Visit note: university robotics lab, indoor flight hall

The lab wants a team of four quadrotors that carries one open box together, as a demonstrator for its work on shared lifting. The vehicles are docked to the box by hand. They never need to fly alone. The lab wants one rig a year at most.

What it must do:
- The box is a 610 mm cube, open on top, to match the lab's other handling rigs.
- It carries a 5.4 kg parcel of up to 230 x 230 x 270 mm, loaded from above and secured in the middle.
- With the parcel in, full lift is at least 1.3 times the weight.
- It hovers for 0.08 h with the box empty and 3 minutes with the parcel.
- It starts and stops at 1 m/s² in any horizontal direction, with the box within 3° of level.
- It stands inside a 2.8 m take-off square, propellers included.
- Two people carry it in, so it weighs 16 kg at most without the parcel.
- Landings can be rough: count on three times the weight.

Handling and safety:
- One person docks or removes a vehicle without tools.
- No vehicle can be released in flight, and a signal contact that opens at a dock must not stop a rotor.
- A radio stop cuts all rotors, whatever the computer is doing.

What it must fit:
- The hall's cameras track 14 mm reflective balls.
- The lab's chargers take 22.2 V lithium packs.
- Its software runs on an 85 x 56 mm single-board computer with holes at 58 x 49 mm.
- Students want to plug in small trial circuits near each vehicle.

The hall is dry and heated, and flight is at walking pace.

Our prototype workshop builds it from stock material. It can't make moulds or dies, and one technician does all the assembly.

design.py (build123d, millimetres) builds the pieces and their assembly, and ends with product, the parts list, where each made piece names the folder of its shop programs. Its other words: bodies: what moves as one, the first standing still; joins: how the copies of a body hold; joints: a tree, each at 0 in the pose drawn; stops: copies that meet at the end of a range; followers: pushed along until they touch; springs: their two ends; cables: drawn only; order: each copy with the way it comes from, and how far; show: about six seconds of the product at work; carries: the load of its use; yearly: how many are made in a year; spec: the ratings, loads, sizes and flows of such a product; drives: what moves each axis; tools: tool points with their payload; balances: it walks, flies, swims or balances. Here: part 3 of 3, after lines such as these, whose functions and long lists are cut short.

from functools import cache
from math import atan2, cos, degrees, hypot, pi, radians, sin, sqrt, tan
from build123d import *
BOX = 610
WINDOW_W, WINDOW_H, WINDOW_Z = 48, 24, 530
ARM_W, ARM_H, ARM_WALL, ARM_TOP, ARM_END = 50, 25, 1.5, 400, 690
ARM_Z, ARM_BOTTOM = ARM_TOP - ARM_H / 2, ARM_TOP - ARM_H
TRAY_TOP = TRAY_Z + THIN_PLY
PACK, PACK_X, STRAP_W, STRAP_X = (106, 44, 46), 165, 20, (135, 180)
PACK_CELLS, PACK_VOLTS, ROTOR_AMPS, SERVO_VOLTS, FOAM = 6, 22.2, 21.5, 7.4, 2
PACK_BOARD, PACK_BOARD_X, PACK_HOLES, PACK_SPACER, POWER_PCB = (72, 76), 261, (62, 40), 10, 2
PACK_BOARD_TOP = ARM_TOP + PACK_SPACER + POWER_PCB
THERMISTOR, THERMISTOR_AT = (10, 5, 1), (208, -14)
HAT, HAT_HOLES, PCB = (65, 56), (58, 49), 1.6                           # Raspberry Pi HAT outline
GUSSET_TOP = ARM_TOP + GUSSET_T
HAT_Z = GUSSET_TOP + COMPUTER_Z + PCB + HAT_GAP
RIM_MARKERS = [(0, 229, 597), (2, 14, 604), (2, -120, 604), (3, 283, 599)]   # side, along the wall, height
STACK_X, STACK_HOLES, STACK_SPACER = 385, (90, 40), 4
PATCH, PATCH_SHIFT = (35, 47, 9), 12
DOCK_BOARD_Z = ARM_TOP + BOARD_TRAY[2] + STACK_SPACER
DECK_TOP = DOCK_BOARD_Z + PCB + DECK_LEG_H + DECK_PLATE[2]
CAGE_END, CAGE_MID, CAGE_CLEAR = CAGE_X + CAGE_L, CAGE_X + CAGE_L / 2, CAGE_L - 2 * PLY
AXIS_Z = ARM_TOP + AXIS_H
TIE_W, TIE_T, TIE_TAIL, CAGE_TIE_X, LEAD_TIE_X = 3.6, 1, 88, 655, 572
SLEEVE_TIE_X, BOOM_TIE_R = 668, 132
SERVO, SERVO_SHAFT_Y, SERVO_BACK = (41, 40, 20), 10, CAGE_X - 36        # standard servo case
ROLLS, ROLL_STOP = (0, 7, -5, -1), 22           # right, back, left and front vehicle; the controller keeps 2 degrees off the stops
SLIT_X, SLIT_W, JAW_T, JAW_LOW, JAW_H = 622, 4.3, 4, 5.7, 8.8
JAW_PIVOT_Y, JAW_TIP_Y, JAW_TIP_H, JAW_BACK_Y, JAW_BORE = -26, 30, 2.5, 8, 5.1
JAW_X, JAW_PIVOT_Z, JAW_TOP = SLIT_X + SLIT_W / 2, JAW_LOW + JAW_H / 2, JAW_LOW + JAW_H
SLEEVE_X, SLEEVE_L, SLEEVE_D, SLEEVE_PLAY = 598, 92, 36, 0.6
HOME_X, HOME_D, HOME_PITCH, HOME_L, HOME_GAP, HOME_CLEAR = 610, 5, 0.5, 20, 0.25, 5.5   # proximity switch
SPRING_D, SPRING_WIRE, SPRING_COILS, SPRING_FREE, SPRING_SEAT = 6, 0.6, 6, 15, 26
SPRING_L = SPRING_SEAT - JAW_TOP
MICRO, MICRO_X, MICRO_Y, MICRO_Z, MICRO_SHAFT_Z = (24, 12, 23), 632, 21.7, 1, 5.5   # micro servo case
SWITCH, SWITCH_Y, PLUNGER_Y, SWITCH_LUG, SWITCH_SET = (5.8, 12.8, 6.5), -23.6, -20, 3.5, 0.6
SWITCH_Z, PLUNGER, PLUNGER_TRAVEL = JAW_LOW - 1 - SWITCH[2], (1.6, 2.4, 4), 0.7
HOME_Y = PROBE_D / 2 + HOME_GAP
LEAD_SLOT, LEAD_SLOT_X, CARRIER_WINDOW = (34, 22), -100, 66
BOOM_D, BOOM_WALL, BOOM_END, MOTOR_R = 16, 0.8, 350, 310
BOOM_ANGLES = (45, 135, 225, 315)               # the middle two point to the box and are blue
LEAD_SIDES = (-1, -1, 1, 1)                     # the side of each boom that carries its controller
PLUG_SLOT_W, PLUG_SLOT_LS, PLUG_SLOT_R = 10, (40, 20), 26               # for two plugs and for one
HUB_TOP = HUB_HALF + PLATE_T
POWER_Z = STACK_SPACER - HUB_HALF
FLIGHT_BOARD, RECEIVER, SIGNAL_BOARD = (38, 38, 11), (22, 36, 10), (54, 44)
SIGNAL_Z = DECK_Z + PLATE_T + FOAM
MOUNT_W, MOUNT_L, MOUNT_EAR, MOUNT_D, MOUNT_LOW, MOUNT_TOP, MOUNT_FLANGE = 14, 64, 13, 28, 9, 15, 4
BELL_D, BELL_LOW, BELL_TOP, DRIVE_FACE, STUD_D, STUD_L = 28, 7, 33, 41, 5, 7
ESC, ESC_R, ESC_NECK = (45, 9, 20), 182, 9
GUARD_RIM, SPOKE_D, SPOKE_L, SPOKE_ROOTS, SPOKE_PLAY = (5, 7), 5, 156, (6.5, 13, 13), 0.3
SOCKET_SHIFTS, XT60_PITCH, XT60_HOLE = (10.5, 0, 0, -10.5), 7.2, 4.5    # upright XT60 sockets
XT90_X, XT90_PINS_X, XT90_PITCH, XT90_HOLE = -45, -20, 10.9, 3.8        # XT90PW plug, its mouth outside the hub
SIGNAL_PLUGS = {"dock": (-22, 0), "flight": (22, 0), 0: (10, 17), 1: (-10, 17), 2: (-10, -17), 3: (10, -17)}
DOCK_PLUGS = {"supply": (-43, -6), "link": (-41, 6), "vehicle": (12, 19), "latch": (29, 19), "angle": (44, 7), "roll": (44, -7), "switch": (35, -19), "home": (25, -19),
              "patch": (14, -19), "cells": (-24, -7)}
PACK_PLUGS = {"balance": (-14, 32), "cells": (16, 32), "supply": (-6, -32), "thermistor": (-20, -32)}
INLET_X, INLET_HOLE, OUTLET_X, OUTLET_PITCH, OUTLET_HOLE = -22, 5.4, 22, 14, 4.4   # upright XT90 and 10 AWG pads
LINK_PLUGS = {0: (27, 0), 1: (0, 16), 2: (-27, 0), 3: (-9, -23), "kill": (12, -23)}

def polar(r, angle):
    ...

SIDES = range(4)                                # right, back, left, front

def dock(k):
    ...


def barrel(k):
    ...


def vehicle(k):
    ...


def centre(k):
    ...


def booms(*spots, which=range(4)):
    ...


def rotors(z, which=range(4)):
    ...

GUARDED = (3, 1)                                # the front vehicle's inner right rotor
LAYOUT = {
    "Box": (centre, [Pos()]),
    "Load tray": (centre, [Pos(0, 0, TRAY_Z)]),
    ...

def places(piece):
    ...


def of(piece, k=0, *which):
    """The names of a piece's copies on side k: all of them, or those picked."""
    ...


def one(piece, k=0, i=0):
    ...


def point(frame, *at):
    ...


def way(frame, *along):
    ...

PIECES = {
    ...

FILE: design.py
    "Boom nut": {"bought": "ISO10511 M3"},
}

# ---------------------------------------------------------------- bodies, joints and drives
BARREL_PIECES = ["Roll barrel", "Roll horn", "Bearing inner ring", "Bush", "Mouth bush", "Latch sleeve", "Sleeve screw", "Jaw bush", "Jaw bolt", "Jaw nut", "Latch spring", "Latch servo", "Latch servo screw",
                 "Latch switch", "Switch screw", "Switch nut", "Home switch", "Home switch nut", "Sleeve tie"]
HANDED = {"stator": ("Motor stator", "Clockwise motor stator"), "rotor": ("Motor rotor", "Clockwise motor rotor"),
          "propeller": ("Left-turning propeller", "Right-turning propeller"), "nut": ("Propeller nut", "Left-hand propeller nut")}
SPINNING = ("rotor", "propeller", "nut")
VEHICLE_PIECES = ["Probe", "Key pin", "Probe bracket", "Probe screw", "Bracket bolt", "Bracket washer", "Bracket nut", "Toe screw",
                  *[p for p, (frame, _) in LAYOUT.items() if frame is vehicle and not any(p in HANDED[part] for part in SPINNING)]]
GUARD = [c for p in ("Guard foot", "Guard washer", "Guard spoke", "Guard rim") for c in of(p)]
NAMES = ("right", "back", "left", "front")
UNDOCK, LEAD_SLACK, RELEASE, JAW_LIFT = 120, 30, 90, 8   # beyond LEAD_SLACK the vehicle's two plugs are pulled first; its leads are drawn plugged in


def handed(part, k, j):
    return one(HANDED[part][j % 2], k, j // 2)


def boom(k, j):
    return one(*(("Silver boom", k, 0), ("Blue boom", k, 0), ("Blue boom", k, 1), ("Silver boom", k, 1))[j])


bodies, joints, drives, followers, springs, stops = {"frame": ["Box-1"]}, [], [], [], [], []
joins = [*[[spoke, holder, "glue"] for spoke in of("Guard spoke") for holder in ("Guard foot-1", "Guard rim-1")],
         ["Parcel strap-1", "Load tray-1", "tie"], ["Crossing parcel strap-1", "Load tray-1", "tie"], ["Kill receiver-1", "Gusset-1", "glue"], *[[m, "Box-1", "glue"] for m in of("Rim marker")]]
for k, name in enumerate(NAMES):
    B, V, axis = barrel(k), vehicle(k), way(dock(k), 1, 0, 0)
    bodies[f"{name} barrel"] = [c for p in BARREL_PIECES for c in of(p, k)]
    bodies[f"{name} horn"] = of("Latch horn", k)
    bodies[f"{name} jaw"] = of("Latch jaw", k)
    bodies[f"{name} plunger"] = of("Switch plunger", k)
    bodies[f"{name} vehicle"] = [c for p in VEHICLE_PIECES for c in of(p, k)] + (GUARD if k == GUARDED[0] else [])
    joints += [
        {"name": f"{name} roll", "type": "hinge", "on": "frame", "moves": f"{name} barrel", "at": point(B, CAGE_MID, 0, 0), "axis": axis, "range": [-ROLL_STOP - ROLLS[k], ROLL_STOP - ROLLS[k]]},
        {"name": f"{name} release", "type": "hinge", "on": f"{name} barrel", "moves": f"{name} horn", "at": point(B, MICRO_X, MICRO_Y, MICRO_Z), "axis": axis, "range": [0, RELEASE]},
        {"name": f"{name} latch", "type": "hinge", "on": f"{name} barrel", "moves": f"{name} jaw", "at": point(B, JAW_X, JAW_PIVOT_Y, JAW_PIVOT_Z), "axis": axis, "range": [0, JAW_LIFT]},
        {"name": f"{name} switch", "type": "slide", "on": f"{name} barrel", "moves": f"{name} plunger", "at": point(B, JAW_X, PLUNGER_Y, JAW_LOW), "axis": way(B, 0, 0, 1),
         "range": [0, PLUNGER_TRAVEL]},
        {"name": f"{name} dock", "type": "slide", "on": f"{name} barrel", "moves": f"{name} vehicle", "at": point(B, CAGE_MID, 0, 0), "axis": axis, "range": [0, UNDOCK],
         "comes_out": True, "after": {f"{name} release": RELEASE}, "holds_by": [one("Latch jaw", k), one("Probe", k)]}]
    drives += [{"joint": f"{name} roll", "by": [one("Roll servo", k), one("Roll horn", k)], "rated": 1.1, "peak": 3.4, "speed": 350},
               {"joint": f"{name} release", "by": [one("Latch servo", k), one("Latch horn", k)], "rated": 0.15, "peak": 0.5, "speed": 500}]
    followers += [{"joint": f"{name} latch", "between": [one("Latch jaw", k), one("Latch horn", k)], "toward": -1},
                  {"joint": f"{name} switch", "between": [one("Switch plunger", k), one("Latch jaw", k)], "toward": 1}]
    springs.append({"copy": one("Latch spring", k), "from": [f"{name} jaw", point(B, JAW_X, 0, JAW_TOP)], "to": [f"{name} barrel", point(B, JAW_X, 0, SPRING_SEAT)]})
    stops += [{"joint": f"{name} dock", "at": 0, "between": [one("Probe", k), one("Roll barrel", k)]}, {"joint": f"{name} latch", "at": 0, "between": [one("Latch jaw", k), one("Roll barrel", k)]}]
    stops += [{"joint": f"{name} roll", "at": s * ROLL_STOP - ROLLS[k], "between": [one("Latch sleeve", k), one("Cage rail", k, i)]} for i, s in enumerate((1, -1))]
    joins += [[one("Wall plate", k), "Box-1", "glue"], [one("Arm marker", k), one("Dock arm", k), "glue"], [one("Patch board", k), one("Board deck", k), "glue"],
              [one("Servo cover", k), one("Roll servo", k), "glue"], [one("Idler cap", k), one("Servo cover", k), "glue"], [one("Sleeve tie", k), one("Latch sleeve", k), "tie"],
              [one("Pack thermistor", k), one("Flight pack", k), "glue"], [one("Key pin", k), one("Probe", k), "press"],
              [one("Foam pad", k, 0), one("Hub plate", k, 1), "glue"], [one("Flight board", k), one("Foam pad", k, 0), "glue"], [one("Receiver", k), one("Deck", k), "glue"],
              [one("Foam pad", k, 1), one("Deck", k), "glue"], [one("Signal board", k), one("Foam pad", k, 1), "glue"], [one("Lead tie", k), one("Dock arm", k), "tie"]]
    joins += [[nut, one("Dock arm", k), "crimp"] for nut in of("Rivet nut", k) + of("Cage rivet nut", k)] + [[one("Pack pad", k), one("Dock arm", k), "glue"]]
    joins += [[foot, other, "glue"] for foot in of("Tray foot", k) for other in ("Load tray-1", "Box-1")]
    for i in (0, 1):
        joins += [[one("Bearing inner ring", k, i), one("Roll barrel", k), "press"], [one("Gusset nut", k, i), "Lower gusset-1", "press"],
                  *[[dowel, seat, "press"] for dowel in of("Housing dowel", k, 2 * i, 2 * i + 1) for seat in (one("Bearing housing", k, i), one(("Servo plate", "Mouth plate")[i], k))],
                  [one("Cage tie", k, i), one("Dock arm", k), "tie"], [one("Pack strap", k, i), one("Dock arm", k), "tie"], [one("Pack strap", k, i), one("Flight pack", k), "tie"]]
    for j in range(4):
        rotor = f"{name} rotor {j + 1}"
        bodies[rotor] = [handed(part, k, j) for part in SPINNING]
        joints.append({"name": rotor, "type": "hinge", "on": f"{name} vehicle", "moves": rotor, "at": point(V * rotors(0)[j], 0, 0, BELL_LOW), "axis": way(V, 0, 0, (1, -1)[j % 2])})
        drives.append({"joint": rotor, "by": [handed("stator", k, j), handed("rotor", k, j)], "rated": 0.2, "peak": 0.31, "speed": 8400 * 6})  # 10.2 A and 11.2 N of thrust rated, 17.5 N peak
        joins += [[one("Controller tie", k, j), boom(k, j), "tie"], [one("Controller tie", k, j), one("Speed controller", k, j), "tie"], [one("Boom tie", k, j), boom(k, j), "tie"]]

# ---------------------------------------------------------------- electrics
# Rails, each side alike:
#   22.2 V flight   pack (3000 mAh, 135 A) > XT90 on the pack board > 100 A fuse > main switch of three MOSFETs with soft start > 10 AWG pair
#                   > XT90 on the power board > XT60 plugs and 16 AWG pairs > four 30 A controllers.
#                   24 A in hover, 41 A with a parcel of 5.4 kg, 70 A at full throttle, laid out for 86 A; an XT90 bears 45 A steadily and 90 A briefly.
#   22.2 V dock     5 A fuse ahead of the main switch > 22 AWG pair > 3 A fuse on the dock board > 7.4 V 3 A converter for the servos, 5 V for the processor
#   5 V vehicle     first controller's 2 A output > signal board > flight board > receiver; 0.4 A
#   5 V centre      all four dock rails, joined by diodes on the link board > 3 A converter > computer, inertial sensor and kill receiver; 1.2 A
# Loads and inputs:
#   roll servo      dock board J4, 2.5 A at stall          its feedback   dock board J6
#   latch servo     dock board J5, 1 A at stall            home switch    dock board J10, in series with the latch switch on J7
#   vehicle's link  dock board J3 > three cores with a six-way plug at each end, which fits no other socket > signal board J1
#   pack            balance lead and thermistor > pack board > dock board J9. On a low cell, a hot pack or a lost ground link the dock board's sounder goes and
#                   the computer lands the team. The packs are plugged and unplugged with the main switches off, and charged outside the box.
#   arming          once all four docks report home and latched, the computer has each send a pulse, which passes a gate only while both its switches are shut
#                   and sets a latch on the pack board. That latch holds the main switch on by itself, so no contact or signal plug that opens in flight
#                   stops a rotor. While the flight rail is live, the latch servo's pulses are shorted out.
#   stop            kill receiver > link board > link cable > dock board > pack board. It clears the latch, which takes the supply off all sixteen controllers
#                   until they are armed anew, and it shuts down the servos' converter. The dock's processor can clear the latch too, and each vehicle's own
#                   receiver disarms its flight board. There are no brakes or fans.
RED, BLACK, YELLOW, GREEN, WHITE = "#b0221c rubber", "black rubber", "#d8b020 rubber", "#2f9a4a rubber", "#d8d8d4 rubber"
BROWN = "#6a5a3a rubber"
HEAVY = 5.4                                     # 10 AWG silicone wire
SERVO_CORES = (BLACK, RED, BROWN)               # return, supply, signal
LINK_RISES, VEHICLE_CABLES = (505, 552, 505, 505), ((BLACK, 305), (BLACK, 305), (RED, 285), (BLACK, 305))   # how high and low they hang
LEAD_WAYS = (1, 1, 1, -1)                       # the side of each arm that the heavy leads go round


def ribbon(d, finishes, *runs, across=(0, 1, 0)):
    """Cores side by side through runs of (body, frame, points); at each point they head from the one before to the one after."""
    stations = [(body, Vector(point(frame, *p))) for body, frame, *points in runs for p in points]
    legs = [(b[1] - a[1]).normalized() for a, b in zip(stations, stations[1:])]
    headings = [(a + b).normalized() for a, b in zip(legs[:1] + legs, legs + legs[-1:])]
    side, cores = Vector(way(runs[0][1], *across)), [{"d": d, "finish": finish, "through": []} for finish in finishes]
    for (body, at), heading in zip(stations, headings):
        side = (side - heading * side.dot(heading)).normalized() if len(cores) > 1 else side
        for i, core in enumerate(cores):
            core["through"].append([body, [round(v, 3) for v in at + side * d * (i - (len(cores) - 1) / 2)], [round(v, 4) for v in heading]])
    return cores


def lead(d, finish, *runs):
    """One wire, several in a sheath, or a flat cable whose thickness is d."""
    return ribbon(d, [finish], *runs)[0]


def dock_plug(name, shift=0):
    """The last two points of a lead that comes down into a plug of the dock board."""
    x, y = DOCK_PLUGS[name]
    return (STACK_X + x + shift, y, DOCK_BOARD_Z + PCB + 8), (STACK_X + x + shift, y, DOCK_BOARD_Z + PCB)


def signal_plug(name):
    return (*SIGNAL_PLUGS[name], SIGNAL_Z + PCB + 10), (*SIGNAL_PLUGS[name], SIGNAL_Z + PCB)


def link_plug(name, shift=0):
    x, y = LINK_PLUGS[name]
    return (x + shift, y, HAT_Z + PCB), (x + shift, y, HAT_Z + PCB + 14)


def pack_plug(name, shift=0):
    """The first two points of a lead that rises from a plug of the pack board."""
    x, y = PACK_PLUGS[name]
    return (PACK_BOARD_X + x + shift, y, PACK_BOARD_TOP), (PACK_BOARD_X + x + shift, y, PACK_BOARD_TOP + 12)


def dock_cables(k):
    D, B, V, s = dock(k), barrel(k), vehicle(k), LEAD_WAYS[k]
    flyer, turning, wall, pack_end = f"{NAMES[k]} vehicle", f"{NAMES[k]} barrel", BOX / 2, PACK_X + PACK[0] / 2
    tied, patch_x, patch_top = ARM_BOTTOM - 3, STACK_X + PATCH_SHIFT, DECK_TOP + PATCH[2]
    pack_top, inlet, outlet = ARM_TOP + FOAM + PACK[2], PACK_BOARD_X + INLET_X, PACK_BOARD_X + OUTLET_X
    gripped = -SLEEVE_D / 2 - 1.3
    through_tie = lambda y: ((SLEEVE_TIE_X - 3, y, gripped), (SLEEVE_TIE_X + 3, y, gripped))
    found = []
    for n, finish in ((1, RED), (-1, BLACK)):
        y, pin, pad = n * 3.6, n * XT90_PITCH / 2, n * OUTLET_PITCH / 2
        found.append(lead(HEAVY, finish, ("frame", D, (inlet - 38, pin, pack_top), (inlet - 38, pin, 454), (inlet - 19, pin, 474), (inlet, pin, 452), (inlet, pin, PACK_BOARD_TOP))))
        found.append(lead(HEAVY, finish, ("frame", D, (outlet, pad, PACK_BOARD_TOP), (outlet - 1, pad, 440), (283, y, 498), (wall, y, WINDOW_Z - 4), (345, y + 6 * s, 516), (430, y + 24 * s, 468), (510, y + 37 * s, 405),
                                        (535, y + 32 * s, 370), (553, 1.3 * y + 9 * s, tied - 3), (LEAD_TIE_X, 1.3 * y, tied), (598, 1.3 * y, 365), (680, 2 * y, 332 + y)),
                          (flyer, V, (-140, pin, -80), (LEAD_SLOT_X - 6, pin, -25), (-78, pin, -1), (XT90_X - 15, pin, 0), (XT90_X, pin, 0), (XT90_PINS_X, pin, POWER_Z + POWER_PCB + HEAVY / 2))))
        y = -15 + 1.2 * n
        found.append(lead(2, finish, ("frame", D, *pack_plug("supply", 1.2 * n), (272, y - 10, 468), (286, y, 508), (wall, y, WINDOW_Z - 3), (334, y + 3, 505), (342 + 1.2 * n, -7, 455), *dock_plug("supply", 1.2 * n))))
    found += [
        lead(1.2, BLACK, ("frame", D, (pack_end, 16, 440), (pack_end + 7, 17, 440), (241, 27, 437), *reversed(pack_plug("balance")))),  # flat, seven cores
        lead(0.6, BLACK, ("frame", D, (THERMISTOR_AT[0] + THERMISTOR[0] / 2, THERMISTOR_AT[1], pack_top + 0.5), (221, -16, 449), (236, -28, 440), *reversed(pack_plug("thermistor")))),  # flat, two cores
        lead(2.6, GREEN, ("frame", centre(k), *link_plug(k)), ("frame", D, (90, 10, LINK_RISES[k] - 55), (210, 15, LINK_RISES[k]), (wall, 15, WINDOW_Z + 2), (338, 11, 500), (344, 6, 455), *dock_plug("link"))),
        lead(2.6, VEHICLE_CABLES[k][0], ("frame", D, *reversed(dock_plug("vehicle")), (402, 25, 430), (418, 35, 426), (465, 33, 392), (510, 24, 367), (550, 2, tied - 1), (LEAD_TIE_X, 0, tied), (596, 0, 360), (665, -8, VEHICLE_CABLES[k][1])),
             (flyer, V, (-150, -4, -100), (LEAD_SLOT_X - 9, 0, -26), (-85, 0, 8), (-55, 0, 52), (-35, 0, 70), *signal_plug("dock"))),
        *ribbon(1.2, SERVO_CORES, ("frame", D, (SERVO_BACK + 8, SERVO_SHAFT_Y - SERVO[1] / 2, AXIS_Z), (556, -17, 459), (540, -24, 440), (500, -18, 418), (460, -13, 424), (437, -8, 429), *dock_plug("roll")), across=(0, 0, 1)),
        lead(1.4, BROWN, ("frame", D, (SERVO_BACK + 4, 0, AXIS_Z - SERVO[2] / 2), (549, 0, 440), (548, -3, 420), (545, -8, 385), (528, -12, 352), (490, -6, 337), (460, 24, 356), (453, 39, 392), (449, 24, 424), (436, 10, 429), *dock_plug("angle"))),  # two cores
        *ribbon(0.9, SERVO_CORES, (turning, B, (MICRO_X + MICRO[0], MICRO_Y, MICRO_Z), (660, MICRO_Y, -2), (660, 16, -15), (661, 8, gripped), *through_tie(4.5), (680, 9, -28)),
             ("frame", D, (668, 22, 420), (635, 32, 420), (600, 46, 425), (565, 42, 414), (480, 29, 410), (432, 31, 428), (418, 25, 429), *dock_plug("latch"))),
        *ribbon(0.9, (BLACK, BLACK), (turning, B, (JAW_X, SWITCH_Y, SWITCH_Z), (JAW_X, SWITCH_Y, -8), (630, -16, -15), (650, -6, gripped), *through_tie(-4.5), (680, -9, -28)),
             ("frame", D, (668, -22, 420), (620, -34, 422), (598, -46, 424), (565, -42, 413), (480, -29, 410), (433, -31, 428), (422, -26, 430), *dock_plug("switch")), across=(1, 0, 0)),
        lead(2, BLACK, (turning, B, (HOME_X, HOME_Y + HOME_L, 0), (HOME_X, HOME_Y + HOME_L + 2, 0), (611, 38, -8), (615, 29, -19), (628, 11, -21), (648, 1, gripped - 0.5), *through_tie(0), (682, -1, -31)),
             ("frame", D, (668, -10, 416), (625, -28, 415), (598, -48, 419), (565, -45, 410), (480, -32, 407), (433, -35, 426), (414, -28, 431), *dock_plug("home"))),
        lead(1.6, WHITE, ("frame", D, (patch_x - 9, -14, patch_top), (patch_x - 9, -16, 468), (385, -28, 473), (384, -37, 452), (392, -31, 433), (398, -22, 428), *dock_plug("patch"))),
        lead(1.6, GREEN, ("frame", D, (patch_x + 9, -10, patch_top), (patch_x + 9, -12, 478), (patch_x, -4, 492), (patch_x - 9, 4, 478), (patch_x - 9, 2, patch_top))),
        lead(1.6, RED, ("frame", D, (patch_x + 9, 14, patch_top), (patch_x + 8, 17, 470), (patch_x, 18, 479), (patch_x - 8, 19, 470), (patch_x - 9, 18, patch_top))),
        lead(3, YELLOW, ("frame", D, *pack_plug("cells"), (281, 24, 470), (287, 12, 512), (wall, 10, WINDOW_Z + 6), (328, 6, 505), (340, 0, 458), (347, -1, 436), (357, -5, 429), *dock_plug("cells")))]
    return found


def vehicle_cables(k):
    V, flyer = vehicle(k), f"{NAMES[k]} vehicle"
    near, far, beside = ESC_R - ESC[0] / 2 - ESC_NECK, ESC_R + ESC[0] / 2 + ESC_NECK, (BOOM_D + ESC[1]) / 2
    found = [*ribbon(2, (RED, WHITE, WHITE, BLACK), (flyer, V, (FLIGHT_BOARD[0] / 2, 0, 21), (27, 0, 22), (43, 0, 36), (44, 0, 62), (31, 0, 72), *signal_plug("flight"))),  # four twisted pairs
             lead(1, BLACK, (flyer, V, (10 - RECEIVER[0] / 2, 8, 38), (-5, 8, 38), (-11, 8, 32), (-11, 8, HUB_TOP + FOAM + FLIGHT_BOARD[2])))]  # flat, three cores
    for j, s in enumerate(LEAD_SIDES):
        A, slot = V * Rot(0, 0, BOOM_ANGLES[j]), V * Rot(0, 0, BOOM_ANGLES[j] + 45 * s)
        for n, finish in ((-1, YELLOW), (0, RED), (1, BLACK)):
            found.append(lead(3, finish, (flyer, A, (MOTOR_R - 3 * n, s * 12.3, MOUNT_TOP + 2.2), (MOTOR_R - 2 - 3 * n, s * 20, MOUNT_TOP + 1), (292 - 2 * n, s * 28, 2 + 3 * n), (260, s * 23, -7 + 3.5 * n),
                                          (far + 10, s * beside, 3.5 * n), (far, s * beside, 3.5 * n))))
        for n, finish in ((1, RED), (-1, BLACK)):
            y = SOCKET_SHIFTS[j] + n * XT60_PITCH / 2
            found.append(lead(3, finish, (flyer, A, (near, s * beside, 1.6 * n - 2), (BOOM_TIE_R, s * beside, 1.6 * n - 2), (105, s * 15, 3 + 1.6 * n), (75, s * 20, 18 + 1.6 * n)),
                              (flyer, slot, (48, y - 7 * s, 30), (35, y - s, 31), (PLUG_SLOT_R, y, 19), (PLUG_SLOT_R, y, POWER_Z + POWER_PCB))))
        x, y = SIGNAL_PLUGS[j]
        found.append(lead(1.6, (WHITE, GREEN, WHITE, BLACK)[j], (flyer, A, (near, s * beside, 3.5), (BOOM_TIE_R, s * beside, 4), (110, s * 14, 11), (80, s * 17, 25)), (flyer, slot, (46, -s * 22, 50)),
                          (flyer, V, *[(x + dx, y + dy, 73) for dx, dy in [polar(11, BOOM_ANGLES[j] + 40 * s)]], *signal_plug(j))))
    return found


cables = [c for k in SIDES for c in dock_cables(k) + vehicle_cables(k)]
cables.append(lead(1.2, BLACK, ("frame", centre(0), *link_plug("kill"), (12, -42, 447), (12, -69, 432), (12, -74, GUSSET_TOP + RECEIVER[2]))))  # flat, three cores

# ---------------------------------------------------------------- order of assembly
OUT, IN, ABOVE, BELOW, LEFT, RIGHT = (1, 0, 0), (-1, 0, 0), (0, 0, 1), (0, 0, -1), (0, 1, 0), (0, -1, 0)


def put(copies, frame=None, side=None, travel=60, **more):
    step = {"put": [copies] if isinstance(copies, str) else copies, **more}
    return {**step, "from": way(frame, *side), "travel": travel} if side else step


def built(name, steps, frame, side, travel, **more):
    """A group that is built aside and then put in."""
    return [{"group": name, "steps": steps}, put(f"@{name}", frame, side, travel, **more)]


def every(piece, *which):
    return [c for k in SIDES for c in of(piece, k, *which)]


def frame_steps():
    """Tray, arms and gussets are each finished on the bench. In the box every screw is driven from above, while the other hand holds the lower gusset."""
    C = centre(0)
    computer = [put("Gusset-1"), *[put(of(p), C, ABOVE) for p in ("Computer foot", "Computer", "Computer spacer", "Link board", "Computer screw")], put(of("Computer nut"), C, BELOW)]
    tray = [put("Load tray-1"), put(every("Tray foot"), C, BELOW), put(every("Tray post"), C, ABOVE), put(every("Tray screw"), C, BELOW),
            put("Parcel strap-1", in_place="tied"), put("Crossing parcel strap-1", in_place="tied")]
    steps = [put("Box-1"), *[put(of("Wall plate", k), dock(k), IN, 60) for k in SIDES], *built("tray", tray, C, ABOVE, BOX + 10)]
    for k in SIDES:
        arm = [put(of("Dock arm", k)), put(of("Rivet nut", k) + of("Cage rivet nut", k), C, ABOVE), put(of("Crush sleeve", k), C, ABOVE)]
        steps += built(f"{NAMES[k]} arm", arm, dock(k), OUT, BOX / 2)
    steps += [put(every("Post bolt"), C, ABOVE, 260), *built("upper gusset", computer, C, ABOVE, 220),
              {"group": "lower gusset", "steps": [put("Lower gusset-1"), put(every("Gusset nut"), C, BELOW)]}, put("@lower gusset", path=[[0, 0, -20], [165, 165, 0], [0, 0, 280]]),
              put(every("Gusset bolt"), C, ABOVE, 260), put("Kill receiver-1", C, ABOVE, 240)]
    steps += [put(one("Rim marker", 0, i), dock(k), OUT) for i, (k, _, _) in enumerate(RIM_MARKERS)]
    steps += [put(every(p), C, ABOVE, 240) for p in ("Board tray", "Board spacer", "Dock board", "Board deck", "Board screw", "Patch board", "Arm marker", "Cage base", "Cage washer", "Cage bolt", "Cage screw",
                                                     "Cage angle", "Pack board spacer", "Pack board", "Pack board screw", "Pack pad", "Flight pack", "Pack thermistor")]
    return steps + [put(every(p), C, BELOW) for p in ("Cage nut", "Base washer", "Base screw")] + [put(every("Pack strap"), in_place="tied")]


def cage_steps(k):
    D, B, name = dock(k), barrel(k), NAMES[k]
    bearing = lambda i: [one("Bearing inner ring", k, i), one("Bearing outer ring", k, i)]
    housing = lambda i, side: built(f"{name} housing {i + 1}", [put(one("Bearing housing", k, i)), put(of("Housing dowel", k, 2 * i, 2 * i + 1), D, (IN, OUT)[i])], D, side, 60)
    screwed = lambda what, side, *which, travel=60: [put(of(f"{what} {p}", k, *which), D, side, travel) for p in ("washer", "screw")]
    inner = [put(of("Servo plate", k)), *housing(0, OUT), *screwed("Housing", IN, 0, 1, 2), put(of("Cage rail", k), D, OUT), *screwed("Rail", IN, 0, 1),
             put(of("Roll servo", k) + of("Roll horn", k), D, IN), put(of("Roll servo screw", k), D, IN), put(of("Servo cover", k), D, IN), put(of("Idler cap", k), D, IN)]
    outer = [put(of("Mouth plate", k)), *housing(1, IN), *screwed("Housing", OUT, 3, 4, 5)]
    sleeve = [put(of("Latch sleeve", k)), put(of("Latch spring", k), path=[way(B, 0, 0, -JAW_TOP - SPRING_L / 2), way(B, -40, 0, 0)]),
              put(of("Latch switch", k) + of("Switch plunger", k), B, RIGHT, 20), put(of("Switch screw", k), B, IN), put(of("Switch nut", k), path=[way(B, 4, 0, 0), way(B, 0, -30, 0)])]
    jaw = [put(of("Latch jaw", k)), put(of("Jaw bush", k), B, OUT)]
    probe = [put(of("Probe", k)), put(of("Key pin", k), B, ABOVE)]
    # The jaw is fitted with the probe in place; a finished vehicle can as well be pushed in afterwards, its probe's cone lifting the jaw
    # The bearings are pressed on by their inner rings; the housings then slide over the outer ones.
    spindle = [put(of("Roll barrel", k)), put(of("Bush", k), B, IN), put(of("Mouth bush", k), B, OUT, 100), *built(f"{name} sleeve", sleeve, B, OUT, 120), put(of("Sleeve screw", k), B, ABOVE),
               put(bearing(0), B, IN), put(bearing(1), B, OUT), *built(f"{name} mouth wall", outer, D, OUT, 40), *built(f"{name} probe", probe, B, OUT, UNDOCK),
               *built(f"{name} jaw", jaw, B, RIGHT, 70), put(of("Jaw bolt", k), B, IN), put(of("Jaw nut", k), path=[way(B, 12, 0, 0), way(B, 0, -40, 0)]),
               put(of("Latch servo", k) + of("Latch horn", k), B, LEFT), put(of("Latch servo screw", k), B, IN),
               put(of("Home switch", k), B, LEFT), put(of("Home switch nut", k), B, LEFT), put(of("Sleeve tie", k), in_place="tied")]
    return [*built(f"{name} servo wall", inner, D, ABOVE, 120), *screwed("Angle", IN, 0, 1, travel=30), put(of("Wave spring", k), D, OUT), *built(f"{name} spindle", spindle, D, OUT, 130),
            *screwed("Angle", OUT, 2, 3), *screwed("Rail", OUT, 2, 3), put(of("Probe bracket", k), B, OUT), put(of("Probe screw", k), B, OUT),
            *[put(tie, in_place="tied") for tie in of("Cage tie", k) + of("Lead tie", k)]]


def guard_steps():
    along = lambda copy, i, travel: put(copy, places("Guard spoke")[i], ABOVE, travel)
    return [put("Guard foot-1"), along("Guard spoke-1", 0, 30), along("Guard rim-1", 0, 30), along("Guard spoke-2", 1, SPOKE_L + 10), along("Guard spoke-3", 2, SPOKE_L + 10)]


def vehicle_steps(k):
    """Screws that end in a metal thread get medium thread-locker; all through bolts have lock nuts. The controllers plug in through the upper hub plate."""
    V, name = vehicle(k), NAMES[k]
    down, up = (lambda copies: put(copies, V, ABOVE, 90)), (lambda copies: put(copies, V, BELOW, 130))
    steps = [put(one("Hub plate", k, 0)), up(of("Hub screw", k)), down(of("Low hub spacer", k)), down(of("Power board", k)), down(of("High hub spacer", k)), down(of("Boom saddle", k, 0, 1, 2, 3))]
    for j, A in enumerate(booms(Pos())):
        steps += built(f"{name} boom {j + 1}", [put(boom(k, j)), put(one("Boom insert", k, j), V * A, IN), put(one("Boom plug", k, j), V * A, OUT, 80)], V, ABOVE, 90)
    steps += [down(of("Boom saddle", k, 4, 5, 6, 7)), down(one("Hub plate", k, 1)), down(of("Deck post", k)),
              up(of("Carrier plate", k)), up(of("Leg", k)), down(of("Inner root bolt", k) + of("Outer root bolt", k)), up(of("Carrier washer", k))]
    for j in range(4):
        motor = [put(one("Motor mount", k, j)), down([handed("stator", k, j), handed("rotor", k, j)]), *[up(of(p, k, *range(4 * j, 4 * j + 4))) for p in ("Motor washer", "Motor screw")]]
        steps += built(f"{name} motor {j + 1}", motor, V, ABOVE, 60)
    if k == GUARDED[0]:
        steps += [*built("guard", guard_steps(), V, ABOVE, 90), down("Guard washer-1")]
    steps += [down(of("Leg bolt", k) + of("Mount bolt", k)), up(of("Boom nut", k)), down(of("Speed controller", k)), put(of("Controller tie", k) + of("Boom tie", k), in_place="tied"),
              down(one("Foam pad", k, 0)), down(of("Flight board", k))]
    steps += built(f"{name} deck", [put(of("Deck", k)), up(of("Receiver", k)), down(one("Foam pad", k, 1)), down(of("Signal board", k))], V, ABOVE, 60)
    steps += [down(of("Deck screw", k)), *[down([handed(part, k, j) for j in range(4)]) for part in ("propeller", "nut")]]
    return [*built(f"{name} quadrotor", steps, V, OUT, 150), down(of("Bracket bolt", k)), up(of("Bracket washer", k)), up(of("Bracket nut", k)), up(of("Toe screw", k))]


ROTORS = [f"{name} rotor {j + 1}" for name in NAMES for j in range(4)]


def flying(turns, *rolls):
    """All rotors running, and the vehicles rolled to these angles."""
    return {**dict.fromkeys(ROTORS, 360 * turns), **{f"{name} roll": roll - pose for name, roll, pose in zip(NAMES, rolls, ROLLS)}}


product = {
    "name": "Cooperative quadrotor payload transport team",
    "yearly": 1,
    "pieces": PIECES,
    "bodies": bodies,
    "joins": joins,
    "joints": joints,
    "stops": stops,
    "followers": followers,
    "springs": springs,
    "drives": drives,
    "cables": cables,
    "order": frame_steps() + [s for k in SIDES for s in cage_steps(k)] + [s for k in SIDES for s in vehicle_steps(k)],
    "show": [
        {"move": {"front release": RELEASE}, "seconds": 0.3},
        {"move": {"front dock": LEAD_SLACK}, "seconds": 0.7},
        {"move": {"front dock": 0}, "seconds": 0.7},
        {"move": {"front release": 0}, "seconds": 0.3},
        {"move": flying(3, 0, 0, 0, 0), "seconds": 1, "steady": True},
        {"move": flying(7, 15, 15, 15, 15), "seconds": 1, "steady": True},
        {"move": flying(13, -15, -15, -15, -15), "seconds": 1.5, "steady": True},
        {"move": flying(16, *ROLLS), "seconds": 0.8, "steady": True}],
    "balances": True,
    # Peak thrust is 280 N, down to 3.65 V a cell: 2.1 times the weight as drawn, 1.5 times with that parcel.
    # Hover takes 75% of the rated thrust; with the parcel it takes 105%, for the 3.5 minutes that the packs then last.
    # The parcel, 260 x 260 x 300 at most, is lowered through an opening of the arm cross, slid to the middle and strapped down.
    "tools": [{"on": "Load tray-1", "at": [0, 0, TRAY_TOP], "payload_kg": 5.4}],
    "carries": [{"on": ["Load tray-1"], "newtons": 53}],
    "spec": {"grams": 12000,  # an estimate: a box of 5.4 kg, and four vehicles of 1.65 kg with their packs
             "volts": PACK_VOLTS, "watts": 7600, "run_hours": 0.08},  # the peak that the supply is laid out for; the box alone hovers for 6 minutes on 2,100 W, and for 3.5 with the parcel
}
